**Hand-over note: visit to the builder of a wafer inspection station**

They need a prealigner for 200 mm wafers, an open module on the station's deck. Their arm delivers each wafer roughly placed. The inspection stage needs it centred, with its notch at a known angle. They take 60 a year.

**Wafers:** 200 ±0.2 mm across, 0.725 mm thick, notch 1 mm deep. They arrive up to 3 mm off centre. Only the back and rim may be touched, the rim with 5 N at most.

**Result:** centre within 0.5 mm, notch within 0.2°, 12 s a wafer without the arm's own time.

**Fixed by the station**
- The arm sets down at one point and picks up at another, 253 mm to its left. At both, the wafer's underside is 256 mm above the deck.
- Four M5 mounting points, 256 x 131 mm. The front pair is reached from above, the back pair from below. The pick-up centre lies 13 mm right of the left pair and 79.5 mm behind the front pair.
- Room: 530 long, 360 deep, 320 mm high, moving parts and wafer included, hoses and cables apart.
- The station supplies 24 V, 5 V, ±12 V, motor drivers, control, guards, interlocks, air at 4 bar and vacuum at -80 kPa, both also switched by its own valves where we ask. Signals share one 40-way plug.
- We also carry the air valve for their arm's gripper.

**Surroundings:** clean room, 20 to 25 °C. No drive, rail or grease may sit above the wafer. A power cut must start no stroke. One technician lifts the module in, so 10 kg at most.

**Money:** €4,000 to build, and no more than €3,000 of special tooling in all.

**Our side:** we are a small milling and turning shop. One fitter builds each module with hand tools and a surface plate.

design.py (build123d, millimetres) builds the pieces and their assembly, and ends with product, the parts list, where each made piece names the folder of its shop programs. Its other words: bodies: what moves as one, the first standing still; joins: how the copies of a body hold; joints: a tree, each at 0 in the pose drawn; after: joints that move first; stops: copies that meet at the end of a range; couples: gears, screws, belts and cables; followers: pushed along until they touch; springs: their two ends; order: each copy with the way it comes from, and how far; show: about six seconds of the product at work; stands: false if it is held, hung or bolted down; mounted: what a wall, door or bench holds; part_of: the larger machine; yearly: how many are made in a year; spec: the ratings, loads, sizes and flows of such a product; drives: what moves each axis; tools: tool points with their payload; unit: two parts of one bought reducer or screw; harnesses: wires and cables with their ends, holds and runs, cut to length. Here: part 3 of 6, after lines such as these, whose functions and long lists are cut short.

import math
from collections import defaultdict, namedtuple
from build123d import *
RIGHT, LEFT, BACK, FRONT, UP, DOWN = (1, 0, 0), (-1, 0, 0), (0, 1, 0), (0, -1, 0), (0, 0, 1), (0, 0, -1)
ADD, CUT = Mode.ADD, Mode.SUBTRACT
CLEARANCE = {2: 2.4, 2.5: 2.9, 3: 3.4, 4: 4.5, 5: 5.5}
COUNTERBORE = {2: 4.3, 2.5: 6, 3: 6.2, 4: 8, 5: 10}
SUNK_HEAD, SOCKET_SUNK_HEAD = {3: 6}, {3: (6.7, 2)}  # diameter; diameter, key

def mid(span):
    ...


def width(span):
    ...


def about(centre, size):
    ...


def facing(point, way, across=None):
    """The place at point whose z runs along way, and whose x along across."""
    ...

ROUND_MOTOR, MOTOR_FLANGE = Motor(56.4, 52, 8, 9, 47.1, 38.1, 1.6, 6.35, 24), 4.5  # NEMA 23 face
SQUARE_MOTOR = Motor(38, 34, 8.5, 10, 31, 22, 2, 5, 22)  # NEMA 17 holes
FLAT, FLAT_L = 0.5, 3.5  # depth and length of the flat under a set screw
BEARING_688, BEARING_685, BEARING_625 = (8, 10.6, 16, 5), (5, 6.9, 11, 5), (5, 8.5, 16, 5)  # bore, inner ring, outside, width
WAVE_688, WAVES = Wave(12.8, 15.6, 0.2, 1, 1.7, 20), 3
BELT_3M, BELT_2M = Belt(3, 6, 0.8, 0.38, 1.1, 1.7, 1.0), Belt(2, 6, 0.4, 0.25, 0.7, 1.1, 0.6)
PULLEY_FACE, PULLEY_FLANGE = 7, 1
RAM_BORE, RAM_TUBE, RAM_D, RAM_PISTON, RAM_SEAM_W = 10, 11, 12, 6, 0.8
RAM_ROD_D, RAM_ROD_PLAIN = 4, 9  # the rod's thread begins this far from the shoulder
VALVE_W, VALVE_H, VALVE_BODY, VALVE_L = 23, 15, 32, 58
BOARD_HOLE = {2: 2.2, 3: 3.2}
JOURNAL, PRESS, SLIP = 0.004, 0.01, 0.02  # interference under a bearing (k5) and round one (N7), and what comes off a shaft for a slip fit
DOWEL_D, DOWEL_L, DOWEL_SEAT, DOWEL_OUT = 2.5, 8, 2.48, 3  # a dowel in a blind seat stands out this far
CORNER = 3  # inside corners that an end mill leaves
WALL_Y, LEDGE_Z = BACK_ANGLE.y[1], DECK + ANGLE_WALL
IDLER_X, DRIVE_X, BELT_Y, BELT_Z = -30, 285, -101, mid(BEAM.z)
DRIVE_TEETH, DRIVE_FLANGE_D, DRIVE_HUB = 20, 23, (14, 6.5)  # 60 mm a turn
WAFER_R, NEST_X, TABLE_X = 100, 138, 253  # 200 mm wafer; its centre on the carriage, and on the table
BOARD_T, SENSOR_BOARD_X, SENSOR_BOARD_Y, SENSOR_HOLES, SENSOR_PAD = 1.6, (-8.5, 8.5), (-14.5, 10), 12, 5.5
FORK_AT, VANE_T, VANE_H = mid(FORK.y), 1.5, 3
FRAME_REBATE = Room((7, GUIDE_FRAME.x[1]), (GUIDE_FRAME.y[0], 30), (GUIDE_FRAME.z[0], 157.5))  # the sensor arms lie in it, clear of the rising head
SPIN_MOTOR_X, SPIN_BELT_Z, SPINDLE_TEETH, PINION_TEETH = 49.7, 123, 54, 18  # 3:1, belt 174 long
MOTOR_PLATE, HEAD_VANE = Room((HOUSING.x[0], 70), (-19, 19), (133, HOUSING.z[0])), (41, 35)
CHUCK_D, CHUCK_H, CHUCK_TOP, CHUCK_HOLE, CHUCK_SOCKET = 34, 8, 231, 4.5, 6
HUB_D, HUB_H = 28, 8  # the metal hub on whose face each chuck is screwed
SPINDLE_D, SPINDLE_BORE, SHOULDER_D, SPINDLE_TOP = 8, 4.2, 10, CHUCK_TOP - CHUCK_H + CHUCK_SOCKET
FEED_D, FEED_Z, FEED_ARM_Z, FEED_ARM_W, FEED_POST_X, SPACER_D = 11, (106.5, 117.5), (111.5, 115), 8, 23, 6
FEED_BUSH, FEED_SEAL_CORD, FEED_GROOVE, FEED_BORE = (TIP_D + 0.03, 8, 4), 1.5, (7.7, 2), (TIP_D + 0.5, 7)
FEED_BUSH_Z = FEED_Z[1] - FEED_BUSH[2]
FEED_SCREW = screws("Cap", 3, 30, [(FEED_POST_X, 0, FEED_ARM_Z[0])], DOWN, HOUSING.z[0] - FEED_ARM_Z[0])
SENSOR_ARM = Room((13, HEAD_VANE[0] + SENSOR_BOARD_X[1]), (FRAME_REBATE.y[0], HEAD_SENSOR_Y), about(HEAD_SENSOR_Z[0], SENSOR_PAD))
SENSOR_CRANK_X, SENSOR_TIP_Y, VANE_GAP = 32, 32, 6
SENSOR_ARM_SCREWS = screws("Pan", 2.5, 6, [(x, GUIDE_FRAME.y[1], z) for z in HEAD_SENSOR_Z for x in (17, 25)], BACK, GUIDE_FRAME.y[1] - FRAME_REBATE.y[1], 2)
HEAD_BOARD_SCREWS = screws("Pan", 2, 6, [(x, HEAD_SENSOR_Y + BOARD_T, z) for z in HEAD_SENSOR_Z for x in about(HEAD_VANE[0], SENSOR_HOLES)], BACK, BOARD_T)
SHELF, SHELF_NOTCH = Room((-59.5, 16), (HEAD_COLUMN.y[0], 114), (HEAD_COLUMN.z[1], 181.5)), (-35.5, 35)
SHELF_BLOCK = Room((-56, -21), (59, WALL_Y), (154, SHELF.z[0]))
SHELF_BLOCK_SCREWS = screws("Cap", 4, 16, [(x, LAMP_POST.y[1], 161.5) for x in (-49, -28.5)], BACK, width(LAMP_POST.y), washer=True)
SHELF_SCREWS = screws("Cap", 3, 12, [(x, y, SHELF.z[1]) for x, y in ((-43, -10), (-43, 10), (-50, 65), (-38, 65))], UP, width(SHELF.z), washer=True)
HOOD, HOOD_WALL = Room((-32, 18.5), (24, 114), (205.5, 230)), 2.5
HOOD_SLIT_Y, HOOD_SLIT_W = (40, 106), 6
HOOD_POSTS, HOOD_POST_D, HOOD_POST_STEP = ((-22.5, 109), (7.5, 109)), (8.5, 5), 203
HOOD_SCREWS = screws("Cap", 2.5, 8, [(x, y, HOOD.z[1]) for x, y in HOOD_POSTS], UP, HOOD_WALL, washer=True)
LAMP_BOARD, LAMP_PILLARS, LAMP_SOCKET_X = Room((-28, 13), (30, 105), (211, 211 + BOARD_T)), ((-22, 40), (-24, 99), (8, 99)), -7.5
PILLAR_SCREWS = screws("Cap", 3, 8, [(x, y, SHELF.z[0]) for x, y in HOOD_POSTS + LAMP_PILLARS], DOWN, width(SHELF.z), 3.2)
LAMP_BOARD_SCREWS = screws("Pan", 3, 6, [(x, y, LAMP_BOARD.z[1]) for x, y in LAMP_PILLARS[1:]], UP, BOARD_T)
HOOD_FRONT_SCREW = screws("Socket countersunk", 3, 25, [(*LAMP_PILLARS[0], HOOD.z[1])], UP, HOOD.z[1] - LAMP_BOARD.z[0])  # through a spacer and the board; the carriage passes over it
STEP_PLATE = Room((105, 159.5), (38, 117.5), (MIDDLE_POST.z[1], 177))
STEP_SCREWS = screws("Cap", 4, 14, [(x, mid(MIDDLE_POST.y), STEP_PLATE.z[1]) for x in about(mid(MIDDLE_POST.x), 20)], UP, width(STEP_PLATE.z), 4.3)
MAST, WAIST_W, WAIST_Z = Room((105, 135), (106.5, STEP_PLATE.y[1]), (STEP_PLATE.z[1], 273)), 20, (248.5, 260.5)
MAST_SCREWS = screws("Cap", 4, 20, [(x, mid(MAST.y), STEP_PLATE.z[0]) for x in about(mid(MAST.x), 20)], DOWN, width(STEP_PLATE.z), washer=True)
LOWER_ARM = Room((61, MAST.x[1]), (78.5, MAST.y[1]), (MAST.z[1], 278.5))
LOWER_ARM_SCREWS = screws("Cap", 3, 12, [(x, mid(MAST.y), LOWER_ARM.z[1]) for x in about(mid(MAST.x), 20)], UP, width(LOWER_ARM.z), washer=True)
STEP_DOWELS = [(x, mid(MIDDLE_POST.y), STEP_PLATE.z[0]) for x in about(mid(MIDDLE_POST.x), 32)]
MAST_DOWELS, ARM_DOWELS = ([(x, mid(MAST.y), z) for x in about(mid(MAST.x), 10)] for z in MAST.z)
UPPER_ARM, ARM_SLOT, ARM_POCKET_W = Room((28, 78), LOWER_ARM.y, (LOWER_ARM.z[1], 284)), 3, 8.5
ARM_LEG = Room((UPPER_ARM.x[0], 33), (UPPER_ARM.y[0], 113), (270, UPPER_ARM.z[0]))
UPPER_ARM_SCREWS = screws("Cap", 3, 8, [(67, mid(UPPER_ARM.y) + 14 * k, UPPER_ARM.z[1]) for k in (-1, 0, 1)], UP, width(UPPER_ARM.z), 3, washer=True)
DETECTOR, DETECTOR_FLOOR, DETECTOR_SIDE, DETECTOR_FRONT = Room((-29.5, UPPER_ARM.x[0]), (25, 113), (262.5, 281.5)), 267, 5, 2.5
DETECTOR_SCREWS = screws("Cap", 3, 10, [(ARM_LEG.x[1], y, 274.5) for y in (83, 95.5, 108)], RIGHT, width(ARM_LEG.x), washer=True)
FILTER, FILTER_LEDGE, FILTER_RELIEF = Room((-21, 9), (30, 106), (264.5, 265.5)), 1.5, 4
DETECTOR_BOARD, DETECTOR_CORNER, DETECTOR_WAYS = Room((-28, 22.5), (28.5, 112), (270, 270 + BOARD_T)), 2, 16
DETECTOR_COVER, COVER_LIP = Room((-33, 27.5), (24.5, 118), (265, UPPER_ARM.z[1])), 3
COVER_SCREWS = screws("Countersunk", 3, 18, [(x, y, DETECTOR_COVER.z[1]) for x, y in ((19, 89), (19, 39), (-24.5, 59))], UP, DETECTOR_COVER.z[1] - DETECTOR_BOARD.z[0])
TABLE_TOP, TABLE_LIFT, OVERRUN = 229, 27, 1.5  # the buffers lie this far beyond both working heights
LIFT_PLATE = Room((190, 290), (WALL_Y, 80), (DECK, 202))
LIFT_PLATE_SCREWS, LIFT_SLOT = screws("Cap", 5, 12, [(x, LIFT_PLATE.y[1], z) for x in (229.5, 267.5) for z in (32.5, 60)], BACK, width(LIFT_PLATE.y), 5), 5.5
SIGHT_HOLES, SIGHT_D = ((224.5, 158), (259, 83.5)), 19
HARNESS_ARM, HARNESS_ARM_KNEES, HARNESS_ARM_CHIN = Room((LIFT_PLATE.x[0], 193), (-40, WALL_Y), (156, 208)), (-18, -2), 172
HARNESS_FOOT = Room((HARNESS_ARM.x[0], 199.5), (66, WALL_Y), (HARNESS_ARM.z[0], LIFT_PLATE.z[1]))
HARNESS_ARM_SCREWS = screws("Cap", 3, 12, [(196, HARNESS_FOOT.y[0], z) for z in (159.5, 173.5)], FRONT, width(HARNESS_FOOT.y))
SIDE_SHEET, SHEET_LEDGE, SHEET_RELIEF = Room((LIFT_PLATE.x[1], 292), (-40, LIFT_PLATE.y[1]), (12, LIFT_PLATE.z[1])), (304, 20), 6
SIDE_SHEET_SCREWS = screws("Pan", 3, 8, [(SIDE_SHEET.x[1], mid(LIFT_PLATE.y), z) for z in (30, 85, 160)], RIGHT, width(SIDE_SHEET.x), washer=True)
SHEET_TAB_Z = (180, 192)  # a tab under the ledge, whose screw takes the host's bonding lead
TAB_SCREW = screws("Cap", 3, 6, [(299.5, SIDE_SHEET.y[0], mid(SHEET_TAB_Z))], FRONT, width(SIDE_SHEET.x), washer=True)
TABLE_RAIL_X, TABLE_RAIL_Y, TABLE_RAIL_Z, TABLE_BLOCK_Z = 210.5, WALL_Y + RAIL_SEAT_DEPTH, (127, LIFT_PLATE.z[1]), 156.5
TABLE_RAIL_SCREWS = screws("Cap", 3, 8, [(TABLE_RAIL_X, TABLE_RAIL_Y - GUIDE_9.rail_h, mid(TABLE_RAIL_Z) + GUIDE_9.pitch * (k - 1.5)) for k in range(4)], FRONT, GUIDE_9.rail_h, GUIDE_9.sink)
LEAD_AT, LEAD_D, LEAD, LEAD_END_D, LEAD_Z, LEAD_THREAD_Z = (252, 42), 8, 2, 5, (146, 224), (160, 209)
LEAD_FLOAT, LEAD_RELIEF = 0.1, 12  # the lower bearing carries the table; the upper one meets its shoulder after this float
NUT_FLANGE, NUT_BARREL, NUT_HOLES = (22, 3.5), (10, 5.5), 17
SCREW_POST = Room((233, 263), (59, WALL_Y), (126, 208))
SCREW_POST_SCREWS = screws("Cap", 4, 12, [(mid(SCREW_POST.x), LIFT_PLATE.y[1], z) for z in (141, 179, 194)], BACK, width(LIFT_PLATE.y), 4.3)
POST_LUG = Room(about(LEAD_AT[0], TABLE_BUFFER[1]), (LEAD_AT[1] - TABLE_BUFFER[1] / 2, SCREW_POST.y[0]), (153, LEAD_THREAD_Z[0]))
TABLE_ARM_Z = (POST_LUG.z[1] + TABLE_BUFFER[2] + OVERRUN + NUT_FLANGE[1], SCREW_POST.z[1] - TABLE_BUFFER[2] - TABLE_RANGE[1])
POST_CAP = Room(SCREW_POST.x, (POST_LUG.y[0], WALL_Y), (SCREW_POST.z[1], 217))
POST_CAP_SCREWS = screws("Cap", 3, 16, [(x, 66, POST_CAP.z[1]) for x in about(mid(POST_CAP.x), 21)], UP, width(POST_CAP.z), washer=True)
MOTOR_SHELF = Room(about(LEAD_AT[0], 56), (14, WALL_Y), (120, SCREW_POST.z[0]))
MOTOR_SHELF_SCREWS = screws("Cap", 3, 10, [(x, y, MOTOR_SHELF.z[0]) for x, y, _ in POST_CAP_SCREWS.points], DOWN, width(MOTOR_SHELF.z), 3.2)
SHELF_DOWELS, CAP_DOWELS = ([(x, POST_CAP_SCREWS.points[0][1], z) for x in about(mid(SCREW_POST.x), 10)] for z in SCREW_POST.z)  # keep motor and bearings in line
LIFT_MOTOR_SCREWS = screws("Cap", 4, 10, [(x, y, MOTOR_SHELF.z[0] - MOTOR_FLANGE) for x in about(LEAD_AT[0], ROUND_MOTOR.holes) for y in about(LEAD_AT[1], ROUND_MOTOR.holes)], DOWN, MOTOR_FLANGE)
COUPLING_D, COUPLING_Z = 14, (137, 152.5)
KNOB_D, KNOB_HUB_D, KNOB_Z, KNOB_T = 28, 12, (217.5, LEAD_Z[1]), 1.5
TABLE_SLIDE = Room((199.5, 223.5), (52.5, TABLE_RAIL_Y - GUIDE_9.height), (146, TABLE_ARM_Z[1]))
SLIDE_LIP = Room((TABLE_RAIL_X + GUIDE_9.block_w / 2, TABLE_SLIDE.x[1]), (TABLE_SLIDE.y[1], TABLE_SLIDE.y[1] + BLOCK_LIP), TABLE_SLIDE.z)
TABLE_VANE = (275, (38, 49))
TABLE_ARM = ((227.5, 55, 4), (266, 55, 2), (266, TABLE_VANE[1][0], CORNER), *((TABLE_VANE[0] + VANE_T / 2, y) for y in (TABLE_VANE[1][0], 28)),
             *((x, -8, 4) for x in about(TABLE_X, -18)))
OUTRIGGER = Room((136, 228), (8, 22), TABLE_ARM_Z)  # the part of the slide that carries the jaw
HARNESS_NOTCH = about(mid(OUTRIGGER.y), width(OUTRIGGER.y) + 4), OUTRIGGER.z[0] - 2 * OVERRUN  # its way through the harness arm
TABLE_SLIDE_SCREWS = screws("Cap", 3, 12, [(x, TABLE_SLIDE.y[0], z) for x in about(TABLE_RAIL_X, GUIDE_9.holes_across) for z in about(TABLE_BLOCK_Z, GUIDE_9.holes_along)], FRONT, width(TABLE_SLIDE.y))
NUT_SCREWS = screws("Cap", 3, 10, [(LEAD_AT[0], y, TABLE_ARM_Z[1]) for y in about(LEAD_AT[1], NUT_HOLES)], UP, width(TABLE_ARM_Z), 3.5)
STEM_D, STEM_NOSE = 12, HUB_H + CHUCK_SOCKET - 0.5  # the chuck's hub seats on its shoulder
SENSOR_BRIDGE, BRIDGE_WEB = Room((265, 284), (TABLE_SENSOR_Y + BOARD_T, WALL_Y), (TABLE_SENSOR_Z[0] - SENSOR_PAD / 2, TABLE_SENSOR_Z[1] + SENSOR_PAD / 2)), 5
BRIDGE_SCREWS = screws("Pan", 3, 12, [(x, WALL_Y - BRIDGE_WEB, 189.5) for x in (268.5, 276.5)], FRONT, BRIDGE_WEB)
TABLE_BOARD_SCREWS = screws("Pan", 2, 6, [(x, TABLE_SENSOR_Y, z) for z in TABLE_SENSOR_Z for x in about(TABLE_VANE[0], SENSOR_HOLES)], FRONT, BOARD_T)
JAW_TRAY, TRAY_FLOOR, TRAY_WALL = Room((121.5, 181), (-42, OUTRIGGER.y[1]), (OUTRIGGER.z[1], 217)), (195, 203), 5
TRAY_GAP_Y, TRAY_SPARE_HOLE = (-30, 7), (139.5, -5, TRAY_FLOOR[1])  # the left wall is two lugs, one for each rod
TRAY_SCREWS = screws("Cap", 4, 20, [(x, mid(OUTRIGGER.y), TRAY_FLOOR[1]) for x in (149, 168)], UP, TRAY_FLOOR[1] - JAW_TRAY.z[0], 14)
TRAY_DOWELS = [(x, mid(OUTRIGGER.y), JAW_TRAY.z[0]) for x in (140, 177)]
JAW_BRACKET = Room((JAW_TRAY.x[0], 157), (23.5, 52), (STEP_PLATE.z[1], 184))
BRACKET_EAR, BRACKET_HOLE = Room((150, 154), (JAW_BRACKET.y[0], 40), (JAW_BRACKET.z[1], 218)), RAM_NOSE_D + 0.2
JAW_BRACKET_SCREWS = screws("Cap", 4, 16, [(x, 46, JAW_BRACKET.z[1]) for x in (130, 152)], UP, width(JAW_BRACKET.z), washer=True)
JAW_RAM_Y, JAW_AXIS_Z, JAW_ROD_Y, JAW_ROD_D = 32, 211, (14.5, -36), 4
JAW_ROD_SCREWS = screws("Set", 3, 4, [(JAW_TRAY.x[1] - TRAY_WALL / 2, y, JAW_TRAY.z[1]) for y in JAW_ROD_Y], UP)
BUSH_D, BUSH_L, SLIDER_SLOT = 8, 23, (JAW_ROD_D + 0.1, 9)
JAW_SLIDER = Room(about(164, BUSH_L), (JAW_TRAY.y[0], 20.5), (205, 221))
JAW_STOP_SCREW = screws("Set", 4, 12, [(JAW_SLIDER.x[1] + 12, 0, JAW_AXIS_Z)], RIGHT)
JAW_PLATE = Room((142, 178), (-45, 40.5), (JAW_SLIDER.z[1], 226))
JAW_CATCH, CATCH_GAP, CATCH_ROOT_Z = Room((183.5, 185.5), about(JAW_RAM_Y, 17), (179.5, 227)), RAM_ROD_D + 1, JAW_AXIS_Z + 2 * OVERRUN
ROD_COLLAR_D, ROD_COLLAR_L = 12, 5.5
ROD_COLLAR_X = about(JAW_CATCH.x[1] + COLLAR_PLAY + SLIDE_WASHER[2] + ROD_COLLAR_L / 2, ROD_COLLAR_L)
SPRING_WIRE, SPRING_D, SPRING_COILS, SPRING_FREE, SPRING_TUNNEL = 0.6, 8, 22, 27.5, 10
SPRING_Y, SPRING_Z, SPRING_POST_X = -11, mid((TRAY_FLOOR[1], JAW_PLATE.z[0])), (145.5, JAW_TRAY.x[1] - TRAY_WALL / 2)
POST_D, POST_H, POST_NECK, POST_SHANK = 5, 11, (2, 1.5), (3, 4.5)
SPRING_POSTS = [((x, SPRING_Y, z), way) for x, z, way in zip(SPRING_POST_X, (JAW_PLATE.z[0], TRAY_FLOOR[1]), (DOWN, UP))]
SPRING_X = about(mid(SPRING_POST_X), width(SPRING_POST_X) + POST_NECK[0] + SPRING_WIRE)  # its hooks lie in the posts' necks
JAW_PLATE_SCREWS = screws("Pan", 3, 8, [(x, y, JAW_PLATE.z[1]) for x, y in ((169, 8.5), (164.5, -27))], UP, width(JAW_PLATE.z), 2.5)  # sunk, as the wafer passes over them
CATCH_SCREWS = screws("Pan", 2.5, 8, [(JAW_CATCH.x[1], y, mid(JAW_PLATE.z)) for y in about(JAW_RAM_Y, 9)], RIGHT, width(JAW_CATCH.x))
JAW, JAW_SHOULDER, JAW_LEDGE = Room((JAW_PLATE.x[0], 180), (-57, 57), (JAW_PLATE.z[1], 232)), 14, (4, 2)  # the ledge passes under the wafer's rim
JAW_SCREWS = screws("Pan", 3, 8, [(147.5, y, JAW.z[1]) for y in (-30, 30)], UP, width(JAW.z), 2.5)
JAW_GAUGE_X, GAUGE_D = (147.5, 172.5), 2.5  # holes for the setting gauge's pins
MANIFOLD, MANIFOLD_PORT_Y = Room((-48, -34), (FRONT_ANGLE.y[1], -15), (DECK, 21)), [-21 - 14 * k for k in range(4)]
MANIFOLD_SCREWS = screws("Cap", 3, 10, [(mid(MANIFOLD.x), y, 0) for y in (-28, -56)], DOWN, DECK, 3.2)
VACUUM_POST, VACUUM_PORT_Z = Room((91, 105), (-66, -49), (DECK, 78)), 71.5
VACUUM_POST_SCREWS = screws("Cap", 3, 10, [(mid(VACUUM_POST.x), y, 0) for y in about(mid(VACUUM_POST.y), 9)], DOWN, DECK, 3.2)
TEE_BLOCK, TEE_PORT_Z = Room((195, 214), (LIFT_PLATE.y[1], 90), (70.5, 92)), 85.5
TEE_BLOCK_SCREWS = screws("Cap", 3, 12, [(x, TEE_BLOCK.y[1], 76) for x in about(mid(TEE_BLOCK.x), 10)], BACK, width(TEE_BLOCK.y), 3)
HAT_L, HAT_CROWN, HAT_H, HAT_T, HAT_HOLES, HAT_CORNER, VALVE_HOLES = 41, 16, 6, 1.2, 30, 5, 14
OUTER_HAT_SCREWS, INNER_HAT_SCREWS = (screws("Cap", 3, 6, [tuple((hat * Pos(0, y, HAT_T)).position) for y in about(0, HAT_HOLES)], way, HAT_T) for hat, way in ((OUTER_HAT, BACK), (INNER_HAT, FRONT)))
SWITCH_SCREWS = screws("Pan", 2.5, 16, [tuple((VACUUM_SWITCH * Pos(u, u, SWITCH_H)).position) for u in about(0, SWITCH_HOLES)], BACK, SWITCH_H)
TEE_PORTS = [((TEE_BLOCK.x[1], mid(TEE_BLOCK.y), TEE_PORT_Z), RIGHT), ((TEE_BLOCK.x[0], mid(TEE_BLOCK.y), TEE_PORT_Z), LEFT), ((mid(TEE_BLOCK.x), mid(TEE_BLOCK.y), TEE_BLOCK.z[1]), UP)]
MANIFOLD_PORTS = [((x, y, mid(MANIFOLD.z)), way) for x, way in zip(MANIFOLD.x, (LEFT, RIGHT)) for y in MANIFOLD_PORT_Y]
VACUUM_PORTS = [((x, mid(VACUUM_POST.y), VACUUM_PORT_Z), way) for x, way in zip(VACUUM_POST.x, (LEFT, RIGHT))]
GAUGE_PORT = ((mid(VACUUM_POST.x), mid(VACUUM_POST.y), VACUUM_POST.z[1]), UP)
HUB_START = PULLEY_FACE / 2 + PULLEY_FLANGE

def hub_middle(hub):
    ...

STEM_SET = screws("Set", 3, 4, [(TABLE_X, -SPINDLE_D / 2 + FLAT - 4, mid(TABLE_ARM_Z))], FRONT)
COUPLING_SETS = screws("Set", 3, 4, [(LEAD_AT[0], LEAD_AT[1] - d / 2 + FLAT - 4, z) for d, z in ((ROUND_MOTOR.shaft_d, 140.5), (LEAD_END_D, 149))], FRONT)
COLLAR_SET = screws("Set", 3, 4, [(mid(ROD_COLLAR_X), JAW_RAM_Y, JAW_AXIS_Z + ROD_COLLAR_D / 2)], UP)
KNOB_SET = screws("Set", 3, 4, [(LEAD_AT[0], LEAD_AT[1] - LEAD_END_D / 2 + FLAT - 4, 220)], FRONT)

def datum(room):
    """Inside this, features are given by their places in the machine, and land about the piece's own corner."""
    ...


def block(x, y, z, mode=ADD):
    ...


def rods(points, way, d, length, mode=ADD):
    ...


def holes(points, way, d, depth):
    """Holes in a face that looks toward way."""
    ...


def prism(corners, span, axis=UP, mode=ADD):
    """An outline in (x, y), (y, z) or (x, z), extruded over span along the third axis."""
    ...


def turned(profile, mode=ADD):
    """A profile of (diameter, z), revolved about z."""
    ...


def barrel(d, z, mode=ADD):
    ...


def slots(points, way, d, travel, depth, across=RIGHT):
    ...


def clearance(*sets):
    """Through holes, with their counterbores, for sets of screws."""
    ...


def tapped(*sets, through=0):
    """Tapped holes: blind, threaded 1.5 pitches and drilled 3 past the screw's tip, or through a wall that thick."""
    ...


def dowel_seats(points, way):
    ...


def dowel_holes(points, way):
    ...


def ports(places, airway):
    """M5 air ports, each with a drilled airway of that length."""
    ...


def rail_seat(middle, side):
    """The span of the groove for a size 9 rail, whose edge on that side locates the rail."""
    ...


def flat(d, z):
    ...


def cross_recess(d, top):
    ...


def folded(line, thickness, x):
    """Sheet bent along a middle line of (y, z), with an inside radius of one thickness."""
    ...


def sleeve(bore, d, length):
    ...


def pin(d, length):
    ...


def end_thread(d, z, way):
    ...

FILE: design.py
def make_vacuum_feed():
    with BuildPart() as arm:
        with BuildSketch(Plane.XY.offset(FEED_ARM_Z[0])) as plan:
            Circle(FEED_D / 2)
            Rectangle(FEED_POST_X + FEED_ARM_W / 2, FEED_ARM_W, align=(Align.MIN, Align.CENTER))
            fillet(plan.vertices(), CORNER)
        extrude(amount=width(FEED_ARM_Z))
    with BuildPart() as part, Locations((0, 0, -FEED_Z[0])):
        add(arm.part)
        barrel(FEED_D, FEED_Z)
        holes([(0, 0, FEED_Z[1])], UP, *FEED_BORE)
        holes([(0, 0, FEED_Z[1])], UP, *FEED_BUSH[1:])
        holes([(0, 0, FEED_BUSH_Z)], UP, *FEED_GROOVE)
        ports([((0, 0, FEED_Z[0]), DOWN)], width(FEED_Z))
        clearance(FEED_SCREW)
    return part.part


def make_feed_post():
    return sleeve(CLEARANCE[3], SPACER_D, MOTOR_PLATE.z[0] - FEED_ARM_Z[1])


def make_sensor_arm():
    (x0, x1), (y0, y1), seat = SENSOR_ARM.x, SENSOR_ARM.y, FRAME_REBATE.y[1]
    (left, right), throat = about(HEAD_VANE[0], VANE_GAP), HEAD_VANE[1] + 1  # the vane passes
    with BuildPart() as part, datum(SENSOR_ARM):
        prism([(x0, y0), (left, y0), (left, throat, 2.5), (right, throat, 2.5), (right, SENSOR_TIP_Y), (x1, SENSOR_TIP_Y), (x1, y1),
               (SENSOR_CRANK_X, y1), (SENSOR_CRANK_X, seat, 2.5), (x0, seat)], SENSOR_ARM.z)
        tapped(SENSOR_ARM_SCREWS, through=width(FRAME_REBATE.y))
        tapped(HEAD_BOARD_SCREWS)
    return part.part


# ---- Lamp
def make_shelf_block():
    with BuildPart() as part, datum(SHELF_BLOCK):
        block(*SHELF_BLOCK)
        tapped(SHELF_SCREWS)
        tapped(SHELF_BLOCK_SCREWS, through=width(SHELF_BLOCK.y))
    return part.part


def make_lamp_shelf():
    (x0, x1), (y0, y1), (notch_x, notch_y) = SHELF.x, SHELF.y, SHELF_NOTCH
    with BuildPart() as part, datum(SHELF):
        prism([(x0, y0), (notch_x, y0), (notch_x, notch_y, 3.5), (x1, notch_y), (x1, y1), (x0, y1)], SHELF.z)
        clearance(SHELF_SCREWS, PILLAR_SCREWS)
    return part.part


def make_hood_post():
    step, top = HOOD_POST_STEP - SHELF.z[1], HOOD.z[1] - HOOD_WALL - SHELF.z[1]
    with BuildPart() as part:
        barrel(HOOD_POST_D[0], (0, step))
        barrel(HOOD_POST_D[1], (step, top))
        end_thread(PILLAR_SCREWS.d, 0, DOWN)
        end_thread(HOOD_SCREWS.d, top, UP)
    return part.part


def make_lamp_pillar():
    top = LAMP_BOARD.z[0] - SHELF.z[1]
    with BuildPart() as part:
        barrel(SPACER_D, (0, top))
        end_thread(PILLAR_SCREWS.d, 0, DOWN)
        end_thread(LAMP_BOARD_SCREWS.d, top, UP)
    return part.part


def make_lamp_board():
    with BuildPart() as part, datum(LAMP_BOARD):
        block(*LAMP_BOARD)
        holes([(x, y, LAMP_BOARD.z[1]) for x, y in LAMP_PILLARS], UP, BOARD_HOLE[3], BOARD_T)
    return part.part


def make_lamp_hood():
    with BuildPart() as part, datum(HOOD):
        block(*HOOD)
        block(about(mid(HOOD.x), width(HOOD.x) - 2 * HOOD_WALL), HOOD.y, (HOOD.z[0], HOOD.z[1] - HOOD_WALL), CUT)
        slots([(0, mid(HOOD_SLIT_Y), HOOD.z[1])], UP, HOOD_SLIT_W, width(HOOD_SLIT_Y) - HOOD_SLIT_W, HOOD_WALL, BACK)
        clearance(HOOD_SCREWS)
        with Locations(*HOOD_FRONT_SCREW.points):
            CounterSinkHole(CLEARANCE[3] / 2, SOCKET_SUNK_HEAD[3][0] / 2, counter_sink_angle=90)
    return part.part


def make_hood_spacer():
    return sleeve(CLEARANCE[3], SPACER_D, HOOD.z[1] - HOOD_WALL - LAMP_BOARD.z[1])


# ---- Detector
def make_step_plate():
    with BuildPart() as part, datum(STEP_PLATE):
        block(*STEP_PLATE)
        clearance(STEP_SCREWS, MAST_SCREWS)
        dowel_holes(STEP_DOWELS, DOWN)
        dowel_seats(MAST_DOWELS, UP)
        tapped(JAW_BRACKET_SCREWS, through=width(STEP_PLATE.z))
    return part.part


def make_detector_mast():
    with BuildPart() as part, datum(MAST):
        block(*MAST)
        for side in zip(MAST.x, about(mid(MAST.x), WAIST_W)):
            block(side, MAST.y, WAIST_Z, CUT)
        dowel_holes(MAST_DOWELS, DOWN)
        dowel_seats(ARM_DOWELS, UP)
        tapped(MAST_SCREWS, LOWER_ARM_SCREWS)
    return part.part


def make_lower_arm():
    with BuildPart() as part, datum(LOWER_ARM):
        block(*LOWER_ARM)
        clearance(LOWER_ARM_SCREWS)
        dowel_holes(ARM_DOWELS, DOWN)
        tapped(UPPER_ARM_SCREWS, through=width(LOWER_ARM.z))
    return part.part


def make_upper_arm():
    with BuildPart() as part, datum(UPPER_ARM):
        block(*UPPER_ARM)
        block(*ARM_LEG)
        slots(UPPER_ARM_SCREWS.points, UP, ARM_POCKET_W, ARM_SLOT, UPPER_ARM_SCREWS.sink)
        slots(UPPER_ARM_SCREWS.points, UP, CLEARANCE[3], ARM_SLOT, width(UPPER_ARM.z))
        clearance(DETECTOR_SCREWS)
    return part.part


def make_detector_body():
    window = [about(mid(span), width(span) + 0.2) for span in FILTER[:2]]
    with BuildPart() as part, datum(DETECTOR):
        block(*DETECTOR)
        side, front = DETECTOR.x[1] - DETECTOR_SIDE, DETECTOR.y[0] + DETECTOR_FRONT
        prism([(DETECTOR.x[0], front), (side, front, 3), (side, DETECTOR.y[1]), (DETECTOR.x[0], DETECTOR.y[1])], (DETECTOR_FLOOR, DETECTOR.z[1]), mode=CUT)
        for x, y, _ in COVER_SCREWS.points:  # pads under the board
            (left, right), (near, far), pad_z = about(x, SPACER_D), about(y, SPACER_D), (DETECTOR_FLOOR, DETECTOR_BOARD.z[0])
            if x > 0:
                prism([(left, near), (side, near, CORNER), (side, near - SPACER_D), (DETECTOR.x[1], y), (side, far + SPACER_D), (side, far, CORNER), (left, far)], pad_z)
            else:
                block((DETECTOR.x[0], right), (near, far), pad_z)
        block(*window, (DETECTOR.z[0], FILTER.z[1]), CUT)
        holes([(x, y, DETECTOR.z[0]) for x in window[0] for y in window[1]], DOWN, FILTER_RELIEF, FILTER.z[1] - DETECTOR.z[0])
        (x0, x1), (y0, y1) = (about(mid(span), width(span) - 2 * FILTER_LEDGE) for span in FILTER[:2])
        prism([(x0, y0, 3), (x1, y0, 3), (x1, y1, 3), (x0, y1, 3)], (FILTER.z[1], DETECTOR_FLOOR), mode=CUT)
        tapped(DETECTOR_SCREWS, through=DETECTOR_SIDE)
        tapped(COVER_SCREWS)
    return part.part


def make_filter_glass():
    with BuildPart() as part, datum(FILTER):
        block(*FILTER)
    return part.part


def make_detector_board():
    with BuildPart() as part, datum(DETECTOR_BOARD):
        block(*DETECTOR_BOARD)
        fillet(part.edges().filter_by(Axis.Z), DETECTOR_CORNER)
        holes(COVER_SCREWS.points, UP, BOARD_HOLE[3], COVER_SCREWS.grip)
    return part.part


def make_cover_spacer():
    return sleeve(CLEARANCE[3], SPACER_D, DETECTOR.z[1] - DETECTOR_BOARD.z[1])


def make_detector_cover():
    with BuildPart() as part, datum(DETECTOR_COVER):
        block(*DETECTOR_COVER)
        block((DETECTOR_COVER.x[0] + COVER_LIP, DETECTOR_COVER.x[1]), DETECTOR_COVER.y, (DETECTOR_COVER.z[0], DETECTOR.z[1]), CUT)
        with Locations(*COVER_SCREWS.points):
            CounterSinkHole(CLEARANCE[3] / 2, SUNK_HEAD[3] / 2, counter_sink_angle=90)
    return part.part

# ---- Centring jaw
def make_jaw_tray():
    x0, x1 = JAW_TRAY.x
    with BuildPart() as part, datum(JAW_TRAY):
        block(*JAW_TRAY)
        block((x0 + TRAY_WALL, x1 - TRAY_WALL), JAW_TRAY.y, (TRAY_FLOOR[1], JAW_TRAY.z[1]), CUT)
        block(JAW_TRAY.x, (JAW_TRAY.y[0], OUTRIGGER.y[0]), (JAW_TRAY.z[0], TRAY_FLOOR[0]), CUT)
        block((x0, x0 + TRAY_WALL), TRAY_GAP_Y, (TRAY_FLOOR[1], JAW_TRAY.z[1]), CUT)
        block((x1 - TRAY_WALL, x1), about(SPRING_Y, SPRING_TUNNEL), (TRAY_FLOOR[1], JAW_TRAY.z[1]), CUT)
        holes([SPRING_POSTS[1][0]], UP, POST_SHANK[0], width(TRAY_FLOOR))
        holes([TRAY_SPARE_HOLE], UP, GAUGE_D, width(TRAY_FLOOR))
        holes([(x0, y, JAW_AXIS_Z) for y in JAW_ROD_Y], LEFT, JAW_ROD_D, width(JAW_TRAY.x))
        holes([(x1, 0, JAW_AXIS_Z)], RIGHT, JAW_STOP_SCREW.d, TRAY_WALL)
        tapped(JAW_ROD_SCREWS, through=JAW_TRAY.z[1] - JAW_AXIS_Z)
        clearance(TRAY_SCREWS)
        dowel_holes(TRAY_DOWELS, DOWN)
    return part.part


def make_cylinder_bracket():
    with BuildPart() as part, datum(JAW_BRACKET):
        block(*JAW_BRACKET)
        block(*BRACKET_EAR)
        holes([(BRACKET_EAR.x[0], JAW_RAM_Y, JAW_AXIS_Z)], LEFT, BRACKET_HOLE, width(BRACKET_EAR.x))
        clearance(JAW_BRACKET_SCREWS)
    return part.part


def make_jaw_rod():
    return pin(JAW_ROD_D, width(JAW_TRAY.x))


def make_jaw_slider():
    with BuildPart() as part, datum(JAW_SLIDER):
        block(*JAW_SLIDER)
        holes([(JAW_SLIDER.x[0], JAW_ROD_Y[0], JAW_AXIS_Z)], LEFT, BUSH_D, BUSH_L)
        block(JAW_SLIDER.x, about(JAW_SLIDER.y[0], 2 * SLIDER_SLOT[1]), about(JAW_AXIS_Z, SLIDER_SLOT[0]), CUT)
        holes([(JAW_SLIDER.x[0], SPRING_Y, SPRING_Z)], LEFT, SPRING_TUNNEL, width(JAW_SLIDER.x))
        tapped(JAW_PLATE_SCREWS)
    return part.part


def make_spring_post():
    shank_d, neck_d, (low, high) = POST_SHANK[0] + 3 * PRESS, POST_NECK[0], about(SPRING_Z - TRAY_FLOOR[1], POST_NECK[1])
    with BuildPart() as part:
        turned([(0, -POST_SHANK[1]), (shank_d, -POST_SHANK[1]), (shank_d, 0), (POST_D, 0), (POST_D, low), (neck_d, low), (neck_d, high), (POST_D, high), (POST_D, POST_H), (0, POST_H)])
        ends = part.edges().filter_by(GeomType.CIRCLE).sort_by(Axis.Z)
        chamfer([ends[0], ends[-1]], 0.3)
    return part.part


def make_jaw_spring():
    return sleeve(SPRING_D - 2 * SPRING_WIRE, SPRING_D, width(SPRING_X))  # its coils and both hooks


def make_jaw_plate():
    (x0, x1), (y0, y1) = JAW_PLATE.x, JAW_PLATE.y
    with BuildPart() as part, datum(JAW_PLATE):
        prism([(x0, y0), (x1, y0), (x1, JAW_CATCH.y[0], CORNER), (JAW_CATCH.x[0], JAW_CATCH.y[0]), (JAW_CATCH.x[0], y1), (x0, y1)], JAW_PLATE.z)
        holes([(JAW_GAUGE_X[1], 0, JAW_PLATE.z[1])], UP, GAUGE_D, width(JAW_PLATE.z))
        holes([SPRING_POSTS[0][0]], DOWN, POST_SHANK[0], width(JAW_PLATE.z))
        clearance(JAW_PLATE_SCREWS)
        tapped(CATCH_SCREWS)
        tapped(JAW_SCREWS, through=width(JAW_PLATE.z))
    return part.part


def make_jaw_catch():
    with BuildPart() as part, datum(JAW_CATCH):
        block(*JAW_CATCH)
        fillet(part.edges().filter_by(Axis.X).group_by(Axis.Z)[0], CORNER)
        slots([(JAW_CATCH.x[1], JAW_RAM_Y, JAW_CATCH.z[0])], RIGHT, CATCH_GAP, 2 * (CATCH_ROOT_Z - JAW_CATCH.z[0]), width(JAW_CATCH.x), UP)
        clearance(CATCH_SCREWS)
    return part.part


def make_rod_collar():
    with BuildPart() as part:
        barrel(ROD_COLLAR_D, (0, width(ROD_COLLAR_X)))
        chamfer(part.edges().sort_by(Axis.Z)[-1], 0.5)
        Hole(RAM_ROD_D / 2)
        rods([(0, 0, width(ROD_COLLAR_X) / 2)], RIGHT, COLLAR_SET.d, ROD_COLLAR_D, CUT)
    return part.part


def make_centring_jaw():
    (x0, x1), (y0, y1), cut = JAW.x, JAW.y, JAW_SHOULDER
    with BuildPart() as part, datum(JAW):
        prism([(x0, y0 + cut), (x0 + cut, y0), (x1, y0), (x1, y1), (x0 + cut, y1), (x0, y1 - cut)], JAW.z)
        holes([(TABLE_X, 0, JAW.z[1])], UP, 2 * WAFER_R, width(JAW.z) - JAW_LEDGE[1])  # 200 mm wafer
        holes([(TABLE_X, 0, JAW.z[1])], UP, 2 * (WAFER_R - JAW_LEDGE[0]), width(JAW.z))
        holes([(JAW_GAUGE_X[0], 0, JAW.z[1])], UP, GAUGE_D, width(JAW.z) / 2)
        clearance(JAW_SCREWS)
    return part.part


# ---- Lift table
def make_lift_plate():
    face, thick, (left, right), sill, top = LIFT_PLATE.y[1], width(LIFT_PLATE.y), rail_seat(TABLE_RAIL_X, RIGHT), TABLE_RAIL_Z[0] - CORNER, LIFT_PLATE.z[1]
    with BuildPart() as part, datum(LIFT_PLATE):
        block(*LIFT_PLATE)
        prism([(left, sill, CORNER), (right, sill, CORNER), (right, top), (left, top)], (WALL_Y, TABLE_RAIL_Y), BACK, CUT)
        holes([(x, face, z) for x, z in SIGHT_HOLES], BACK, SIGHT_D, thick)
        slots(LIFT_PLATE_SCREWS.points, BACK, COUNTERBORE[5], LIFT_SLOT, LIFT_PLATE_SCREWS.sink)
        slots(LIFT_PLATE_SCREWS.points, BACK, CLEARANCE[5], LIFT_SLOT, thick)
        clearance(SCREW_POST_SCREWS)
        tapped(TABLE_RAIL_SCREWS, SIDE_SHEET_SCREWS, TEE_BLOCK_SCREWS, OUTER_HAT_SCREWS, INNER_HAT_SCREWS, SWITCH_SCREWS)
        tapped(BRIDGE_SCREWS, HARNESS_ARM_SCREWS, through=thick)
    return part.part


def make_side_sheet():
    (x0, x1), y0, top, thick, (ledge_x, ledge_y) = SIDE_SHEET.x, SIDE_SHEET.y[0], SIDE_SHEET.z[1], width(SIDE_SHEET.x), SHEET_LEDGE
    with BuildPart() as part, datum(SIDE_SHEET):
        block(*SIDE_SHEET)
        fillet(part.edges().filter_by(Axis.X), thick)
        block(SIDE_SHEET.x, (y0, ledge_y + thick), (top - SHEET_RELIEF, top), CUT)  # bend relief
        prism([(x0, top - SHEET_RELIEF), (x0, top, 2 * thick), (ledge_x, top), (ledge_x, top - thick), (x1, top - thick, thick), (x1, top - SHEET_RELIEF)], (y0, ledge_y), BACK)
        block(SIDE_SHEET.x, (y0, y0 + SHEET_RELIEF), about(mid(SHEET_TAB_Z), width(SHEET_TAB_Z) + 2 * thick), CUT)
        prism([(x0, y0 + SHEET_RELIEF), (x0, y0, 2 * thick), (ledge_x, y0), (ledge_x, y0 + thick), (x1, y0 + thick, thick), (x1, y0 + SHEET_RELIEF)], SHEET_TAB_Z)
        clearance(SIDE_SHEET_SCREWS, TAB_SCREW)
    return part.part


def make_harness_arm():
    (tip, root), (z0, z1), (upper, lower), shoulder, chin = HARNESS_ARM.y, HARNESS_ARM.z, HARNESS_ARM_KNEES, HARNESS_FOOT.z[1], HARNESS_ARM_CHIN
    (near, far), sill = HARNESS_NOTCH
    with BuildPart() as part, datum(HARNESS_ARM):
        prism([(root, z0), (root, shoulder), (far, shoulder, CORNER), (far, sill, CORNER), (near, sill, CORNER), (near, z1, CORNER),
               (tip, z1, CORNER), (tip, chin, CORNER), (upper, chin, 8), (lower, z0, 8)], HARNESS_ARM.x, RIGHT)
        block(*HARNESS_FOOT)
        clearance(HARNESS_ARM_SCREWS)
    return part.part


def lead_bearing_seat(z, way, floor, thick):
    holes([(*LEAD_AT, z)], way, BEARING_625[2], abs(floor - z))  # H7, for a bearing 625
    holes([(*LEAD_AT, z)], way, LEAD_RELIEF, thick)


def make_screw_post():
    with BuildPart() as part, datum(SCREW_POST):
        block(*SCREW_POST)
        block(*POST_LUG)
        lead_bearing_seat(POST_LUG.z[1], UP, LEAD_THREAD_Z[0] - BEARING_625[3], width(POST_LUG.z))
        dowel_seats(SHELF_DOWELS, DOWN)
        dowel_seats(CAP_DOWELS, UP)
        tapped(SCREW_POST_SCREWS, POST_CAP_SCREWS, MOTOR_SHELF_SCREWS)
    return part.part


def make_post_cap():
    with BuildPart() as part, datum(POST_CAP):
        block(*POST_CAP)
        lead_bearing_seat(POST_CAP.z[0], DOWN, LEAD_THREAD_Z[1] + BEARING_625[3] + LEAD_FLOAT, width(POST_CAP.z))
        dowel_holes(CAP_DOWELS, DOWN)
        clearance(POST_CAP_SCREWS)
    return part.part


def make_motor_shelf():
    with BuildPart() as part, datum(MOTOR_SHELF):
        block(*MOTOR_SHELF)
        holes([(*LEAD_AT, MOTOR_SHELF.z[1])], UP, ROUND_MOTOR.pilot_d + 0.1, width(MOTOR_SHELF.z))
        holes(SHELF_DOWELS, UP, DOWEL_D, width(MOTOR_SHELF.z))
        clearance(MOTOR_SHELF_SCREWS)
        tapped(LIFT_MOTOR_SCREWS, through=width(MOTOR_SHELF.z))
    return part.part


def make_table_slide():
    (x0, x1), (y0, y1), (left, right), (root, tip) = TABLE_SLIDE.x, TABLE_SLIDE.y, about(TABLE_VANE[0], VANE_T), TABLE_VANE[1]
    (end, elbow_x), (near, far) = OUTRIGGER[:2]
    with BuildPart() as part, datum(TABLE_SLIDE):
        block(*TABLE_SLIDE)
        block(*SLIDE_LIP)
        prism([(x0, y1), (x1, y1), *TABLE_ARM, (elbow_x, near, 8), (end, near), (end, far), (x0, far, 6.5)], TABLE_ARM_Z)
        prism([(right, root - 1), (right, tip), (left, tip), (left, root, CORNER), (left - CORNER - 1, root)], (TABLE_ARM_Z[0], TABLE_ARM_Z[0] + VANE_H))
        holes([(*LEAD_AT, TABLE_ARM_Z[0])], DOWN, NUT_BARREL[0] + 0.5, NUT_BARREL[1] + 0.5)  # the nut finds the screw's line before it is tightened
        holes([(*LEAD_AT, TABLE_ARM_Z[0])], DOWN, LEAD_D + 0.5, width(TABLE_ARM_Z))
        holes([(TABLE_X, 0, TABLE_ARM_Z[1])], UP, SPINDLE_D, width(TABLE_ARM_Z))
        rods([(TABLE_X, 0, mid(TABLE_ARM_Z))], FRONT, STEM_SET.d, STEM_D, CUT)
        clearance(TABLE_SLIDE_SCREWS, NUT_SCREWS)
        dowel_seats(TRAY_DOWELS, UP)
        tapped(TRAY_SCREWS, through=width(TABLE_ARM_Z))
    return part.part


def make_table_stem():
    seat = TABLE_TOP - CHUCK_H - HUB_H - TABLE_ARM_Z[0]
    top = seat + STEM_NOSE
    with BuildPart() as part:
        barrel(SPINDLE_D - SLIP, (0, top))
        chamfer(part.edges().filter_by(GeomType.CIRCLE), 0.3)
        barrel(STEM_D, (width(TABLE_ARM_Z), seat))
        ports([((0, 0, 0), DOWN)], top)
        flat(SPINDLE_D, about(seat + HUB_H / 2, FLAT_L))
        block(about(0, SPINDLE_D), (-SPINDLE_D, FLAT - SPINDLE_D / 2), about(width(TABLE_ARM_Z) / 2, FLAT_L), CUT)
    return part.part


def make_hand_disc():
    top = width(KNOB_Z)
    with BuildPart() as part:
        turned([(LEAD_END_D, 0), (KNOB_HUB_D, 0), (KNOB_HUB_D, top - KNOB_T), (KNOB_D, top - KNOB_T), (KNOB_D, top), (LEAD_END_D, top)])
        rods([(0, 0, KNOB_SET.points[0][2] - KNOB_Z[0])], FRONT, KNOB_SET.d, KNOB_HUB_D, CUT)
    return part.part


def make_sensor_bridge():
    with BuildPart() as part, datum(SENSOR_BRIDGE):
        block(*SENSOR_BRIDGE)
        block(SENSOR_BRIDGE.x, (SENSOR_BRIDGE.y[0], WALL_Y - BRIDGE_WEB), about(mid(SENSOR_BRIDGE.z), width(SENSOR_BRIDGE.z) - 2 * SENSOR_PAD), CUT)
        clearance(BRIDGE_SCREWS)
        tapped(TABLE_BOARD_SCREWS)
    return part.part


# ---- Air and vacuum
def make_manifold():
    with BuildPart() as part, datum(MANIFOLD):
        block(*MANIFOLD)
        ports(MANIFOLD_PORTS, width(MANIFOLD.x) / 2)
        tapped(MANIFOLD_SCREWS)
    return part.part


def make_vacuum_post():
    with BuildPart() as part, datum(VACUUM_POST):
        block(*VACUUM_POST)
        ports(VACUUM_PORTS, width(VACUUM_POST.x) / 2)
        ports([GAUGE_PORT], VACUUM_POST.z[1] - VACUUM_PORT_Z - 0.5)
        tapped(VACUUM_POST_SCREWS)
    return part.part


def make_tee_block():
    with BuildPart() as part, datum(TEE_BLOCK):
        block(*TEE_BLOCK)
        ports(TEE_PORTS[:2], width(TEE_BLOCK.x) / 2)
        ports(TEE_PORTS[2:], TEE_BLOCK.z[1] - TEE_PORT_Z - 0.5)
        clearance(TEE_BLOCK_SCREWS)
    return part.part


def make_valve_bracket():
    ear, crown, end, side, half = HAT_T / 2, HAT_H - HAT_T / 2, HAT_L / 2, HAT_CROWN / 2, VALVE_W / 2
    with BuildPart() as part:
        folded([(-end, ear), (-side, ear), (-side, crown), (side, crown), (side, ear), (end, ear)], HAT_T, (-half, half))
        uprights = part.edges().filter_by(Axis.Z).group_by(Axis.Y)
        chamfer(uprights[0] + uprights[-1], HAT_CORNER)
        holes([(0, y, HAT_T) for y in about(0, HAT_HOLES)], UP, CLEARANCE[3], HAT_T)
        holes([(x, 0, HAT_H) for x in about(0, VALVE_HOLES)], UP, CLEARANCE[2.5], HAT_T)
    return part.part


# ---- Bought: guides and bearings
def rail_section(g, play=0):
    side, waist, h = g.rail_w / 2 + play, g.waist / 2 + play, g.rail_h
    half = [(side, 0), (side, 0.45 * h), (waist, 0.58 * h), (waist, 0.68 * h), (side, 0.8 * h), (side, h + play)]
    return half + [(-y, z) for y, z in reversed(half)]


def make_rail(g, length):
    with BuildPart() as part:
        prism(rail_section(g), about(0, length), RIGHT)
        with Locations((0, 0, g.rail_h)), GridLocations(g.pitch, 1, math.ceil(length / g.pitch), 1):
            CounterBoreHole(1.75, 3, g.sink)
    return part.part


def block_holes(g):
    return [(x, y, g.height) for x in about(0, g.holes_along) for y in about(0, g.holes_across)]


def make_rail_block(g):
    with BuildPart() as part:
        block(about(0, g.steel_l), about(0, g.block_w), (g.gap, g.height))
        block(about(0, g.block_l), about(0, g.block_w - 0.6), (g.gap, g.height - 0.5))  # end caps with wipers
        prism(rail_section(g, 0.05), about(0, g.block_l), RIGHT, CUT)
        holes(block_holes(g), UP, 3, g.thread_depth)
    return part.part


def ball_row(bearing, play, mode):
    bore, _, outside, wide = bearing
    with Locations((0, 0, wide / 2)):
        Torus((outside + bore) / 4, (outside - bore) / 8 + play, mode=mode)


def make_inner_ring(bearing):
    with BuildPart() as part:
        add(sleeve(bearing[0], bearing[1], bearing[3]))
        ball_row(bearing, 0.02, CUT)
    return part.part


def make_outer_ring(bearing):
    """The outer ring with its shields, and the row of balls that runs in the inner ring's groove."""
    with BuildPart() as part:
        add(sleeve(bearing[1] + 0.1, bearing[2], bearing[3]))
        ball_row(bearing, 0, ADD)
    return part.part


def make_wave_washer(wave):
    swing, turns = (wave.fitted - wave.thickness) / 2, [math.radians(a) for a in range(0, 360, 10)]
    rims = [Edge.make_spline([(d / 2 * math.cos(a), d / 2 * math.sin(a), swing * (1 + math.cos(WAVES * a))) for a in turns], periodic=True) for d in (wave.bore, wave.d)]
    with BuildPart() as part:
        extrude(Face.make_surface_from_curves(*rims), amount=wave.thickness, dir=UP)
    return part.part


def make_o_ring(bore, cord):
    with BuildPart() as part:
        Torus((bore + cord) / 2, cord / 2)
    return part.part


# ---- Bought: motors, screw and coupling
def motor_holes(m, z=0):
    return [(x, y, z) for x in about(0, m.holes) for y in about(0, m.holes)]


def make_round_motor_case():
    m = ROUND_MOTOR
    with BuildPart() as part:
        block(about(0, m.side), about(0, m.side), (-MOTOR_FLANGE, 0))
        fillet(part.edges().filter_by(Axis.Z), 4)
        barrel(m.side - 0.4, (-m.front, -MOTOR_FLANGE))
        barrel(m.pilot_d, (-m.length, m.pilot_h))
        barrel(m.side - 0.4, (-m.length, m.rear - m.length))
        chamfer(part.edges().sort_by(Axis.Z)[0], 1.5)
        holes(motor_holes(m), UP, CLEARANCE[4], MOTOR_FLANGE)
        barrel(m.shaft_d + 0.1, (-m.length, m.pilot_h), CUT)
    return part.part


def make_round_motor_stator():
    m = ROUND_MOTOR
    with BuildPart() as part:
        barrel(m.side, (m.rear - m.length, -m.front))
        barrel(m.pilot_d, (-m.length, 0), CUT)
    return part.part


def make_square_motor_case():
    m = SQUARE_MOTOR
    with BuildPart() as part:
        block(about(0, m.side), about(0, m.side), (-m.front, 0))
        block(about(0, m.side), about(0, m.side), (-m.length, m.rear - m.length))
        chamfer(part.edges().filter_by(Axis.Z), 1)
        barrel(m.pilot_d, (-m.length, m.pilot_h))
        holes(motor_holes(m), UP, 3, 4.5)
        holes(motor_holes(m, -m.length), DOWN, 6, 2)
        with Locations(*(facing(p, DOWN) for p in motor_holes(m, 2 - m.length))):  # its four tie screws
            barrel(4.8, (0, 1.8))
            barrel(2.5, (m.front + 2 - m.length, 0))
            cross_recess(3, 1.8)
        barrel(m.shaft_d + 0.1, (-m.length, m.pilot_h), CUT)
        barrel(m.shaft_d + 1.5, (-m.length, 1 - m.length), CUT)
    return part.part


def make_square_motor_stator():
    m = SQUARE_MOTOR
    with BuildPart() as part:
        block(about(0, m.side), about(0, m.side), (m.rear - m.length, -m.front))
        chamfer(part.edges().filter_by(Axis.Z), 9.5)
        barrel(m.pilot_d, (-m.length, 0), CUT)
    return part.part


def make_motor_shaft(m):
    with BuildPart() as part:
        barrel(m.shaft_d, (-m.length, m.shaft_l))
        flat(m.shaft_d, (m.pilot_h + 1, m.shaft_l))
    return part.part


def make_lead_screw():
    with BuildPart() as part, Locations((0, 0, -LEAD_Z[0])):
        barrel(LEAD_END_D - SLIP, LEAD_Z)
        barrel(LEAD_END_D + JOURNAL, about(mid(LEAD_THREAD_Z), width(LEAD_THREAD_Z) + 2 * BEARING_625[3]))  # k5, for two bearings 625
        barrel(LEAD_D, LEAD_THREAD_Z)  # its shoulders touch only the inner rings
        flat(LEAD_END_D, (LEAD_Z[0], COUPLING_Z[1]))
        flat(LEAD_END_D, KNOB_Z)
    return part.part


def make_lead_nut():
    with BuildPart() as part:
        barrel(NUT_FLANGE[0], (-NUT_FLANGE[1], 0))
        barrel(NUT_BARREL[0], (0, NUT_BARREL[1]))
        Hole(LEAD_D / 2 + 0.05)
        with GridLocations(1, NUT_HOLES, 1, 2):
            Hole(NUT_SCREWS.d / 2)
    return part.part


def make_coupling():
    with BuildPart() as part, Locations((0, 0, -COUPLING_Z[0])):
        barrel(COUPLING_D, COUPLING_Z)
        barrel(LEAD_END_D, COUPLING_Z, CUT)
        barrel(ROUND_MOTOR.shaft_d, (COUPLING_Z[0], mid(COUPLING_Z)), CUT)
        rods([(0, 0, z) for _, _, z in COUPLING_SETS.points], FRONT, COUPLING_SETS.d, COUPLING_D, CUT)
    return part.part


# ---- Bought: toothed belts and pulleys
def belt_path(belt, teeth, centres):
    """The pitch length of a belt round pulleys at x = 0 and x = centres, and the point s along it and h outside its pitch line."""
    r1, r2 = (n * belt.pitch / math.tau for n in teeth)
    lean = math.asin((r1 - r2) / centres)
    run, wrap = centres * math.cos(lean), r2 * (math.pi - 2 * lean)

    def point(s, h):
        if s < run:
            return (r1 + h) * math.sin(lean) + s * math.cos(lean), (r1 + h) * math.cos(lean) - s * math.sin(lean)
        if s < run + wrap:
            turn = math.pi / 2 - lean - (s - run) / r2
            return centres + (r2 + h) * math.cos(turn), (r2 + h) * math.sin(turn)
        if s < 2 * run + wrap:
            back = 2 * run + wrap - s
            return (r1 + h) * math.sin(lean) + back * math.cos(lean), back * math.sin(lean) - (r1 + h) * math.cos(lean)
        turn = lean - math.pi / 2 - (s - 2 * run - wrap) / r1
        return (r1 + h) * math.cos(turn), (r1 + h) * math.sin(turn)

    return 2 * run + wrap + r1 * (math.pi + 2 * lean), run, point


def tooth_places(belt, length):
    count = round(length / belt.pitch)
    return [(k + 0.5) * length / count for k in range(count)]


def make_belt(belt, teeth, centres):
    length, run, point = belt_path(belt, teeth, centres)
    flank = [(-belt.root / 2, 0), (-belt.tip / 2, belt.tooth), (belt.tip / 2, belt.tooth), (belt.root / 2, 0)]
    (x1, y1), (x2, y2) = point(0, belt.back), point(run, belt.back)
    with BuildPart() as part:
        with BuildSketch():
            with BuildLine():
                Line((x1, y1), (x2, y2))
                ThreePointArc((x2, y2), (centres + math.hypot(x2 - centres, y2), 0), (x2, -y2))
                Line((x2, -y2), (x1, -y1))
                ThreePointArc((x1, -y1), (-math.hypot(x1, y1), 0), (x1, y1))
            make_face()
            add(Face(Wire.make_polygon([point(s + u, -belt.land - h) for s in tooth_places(belt, length) for u, h in flank][::-1])), mode=CUT)
        extrude(amount=belt.width / 2, both=True)
    return part.part


def make_pulley(stage, which, bore, flange_d, hub=None):
    """Pulley 0 or 1 of a belt stage, its grooves in mesh with the belt, its hub and set screws toward +z."""
    belt, teeth, centres = stage
    length, _, point = belt_path(*stage)
    x, y = (max if which else min)(point(s, 0) for s in tooth_places(belt, length))
    radius = teeth[which] * belt.pitch / math.tau - belt.land
    with BuildPart() as part:
        with BuildSketch():
            Circle(radius)
            with PolarLocations(radius, teeth[which], math.degrees(math.atan2(y, x - which * centres))):
                Rectangle(2 * belt.tooth + 0.2, belt.root + 0.05, mode=CUT)
        extrude(amount=PULLEY_FACE / 2, both=True)
        barrel(flange_d, (PULLEY_FACE / 2, HUB_START))
        barrel(flange_d, (-HUB_START, -PULLEY_FACE / 2))
        if hub:
            barrel(hub[0], (HUB_START, HUB_START + hub[1]))
            for way in (RIGHT, BACK):
                rods([(0, 0, hub_middle(hub))], way, 3, hub[0], CUT)
        Hole(bore / 2)
    return part.part


CARRIAGE_STAGE = (BELT_3M, (DRIVE_TEETH, DRIVE_TEETH), DRIVE_X - IDLER_X)
SPIN_STAGE = (BELT_2M, (SPINDLE_TEETH, PINION_TEETH), SPIN_MOTOR_X)


# ---- Bought: air parts
def piston_home(ram):
    return -ram.front_cap - ram.stroke - RAM_PISTON
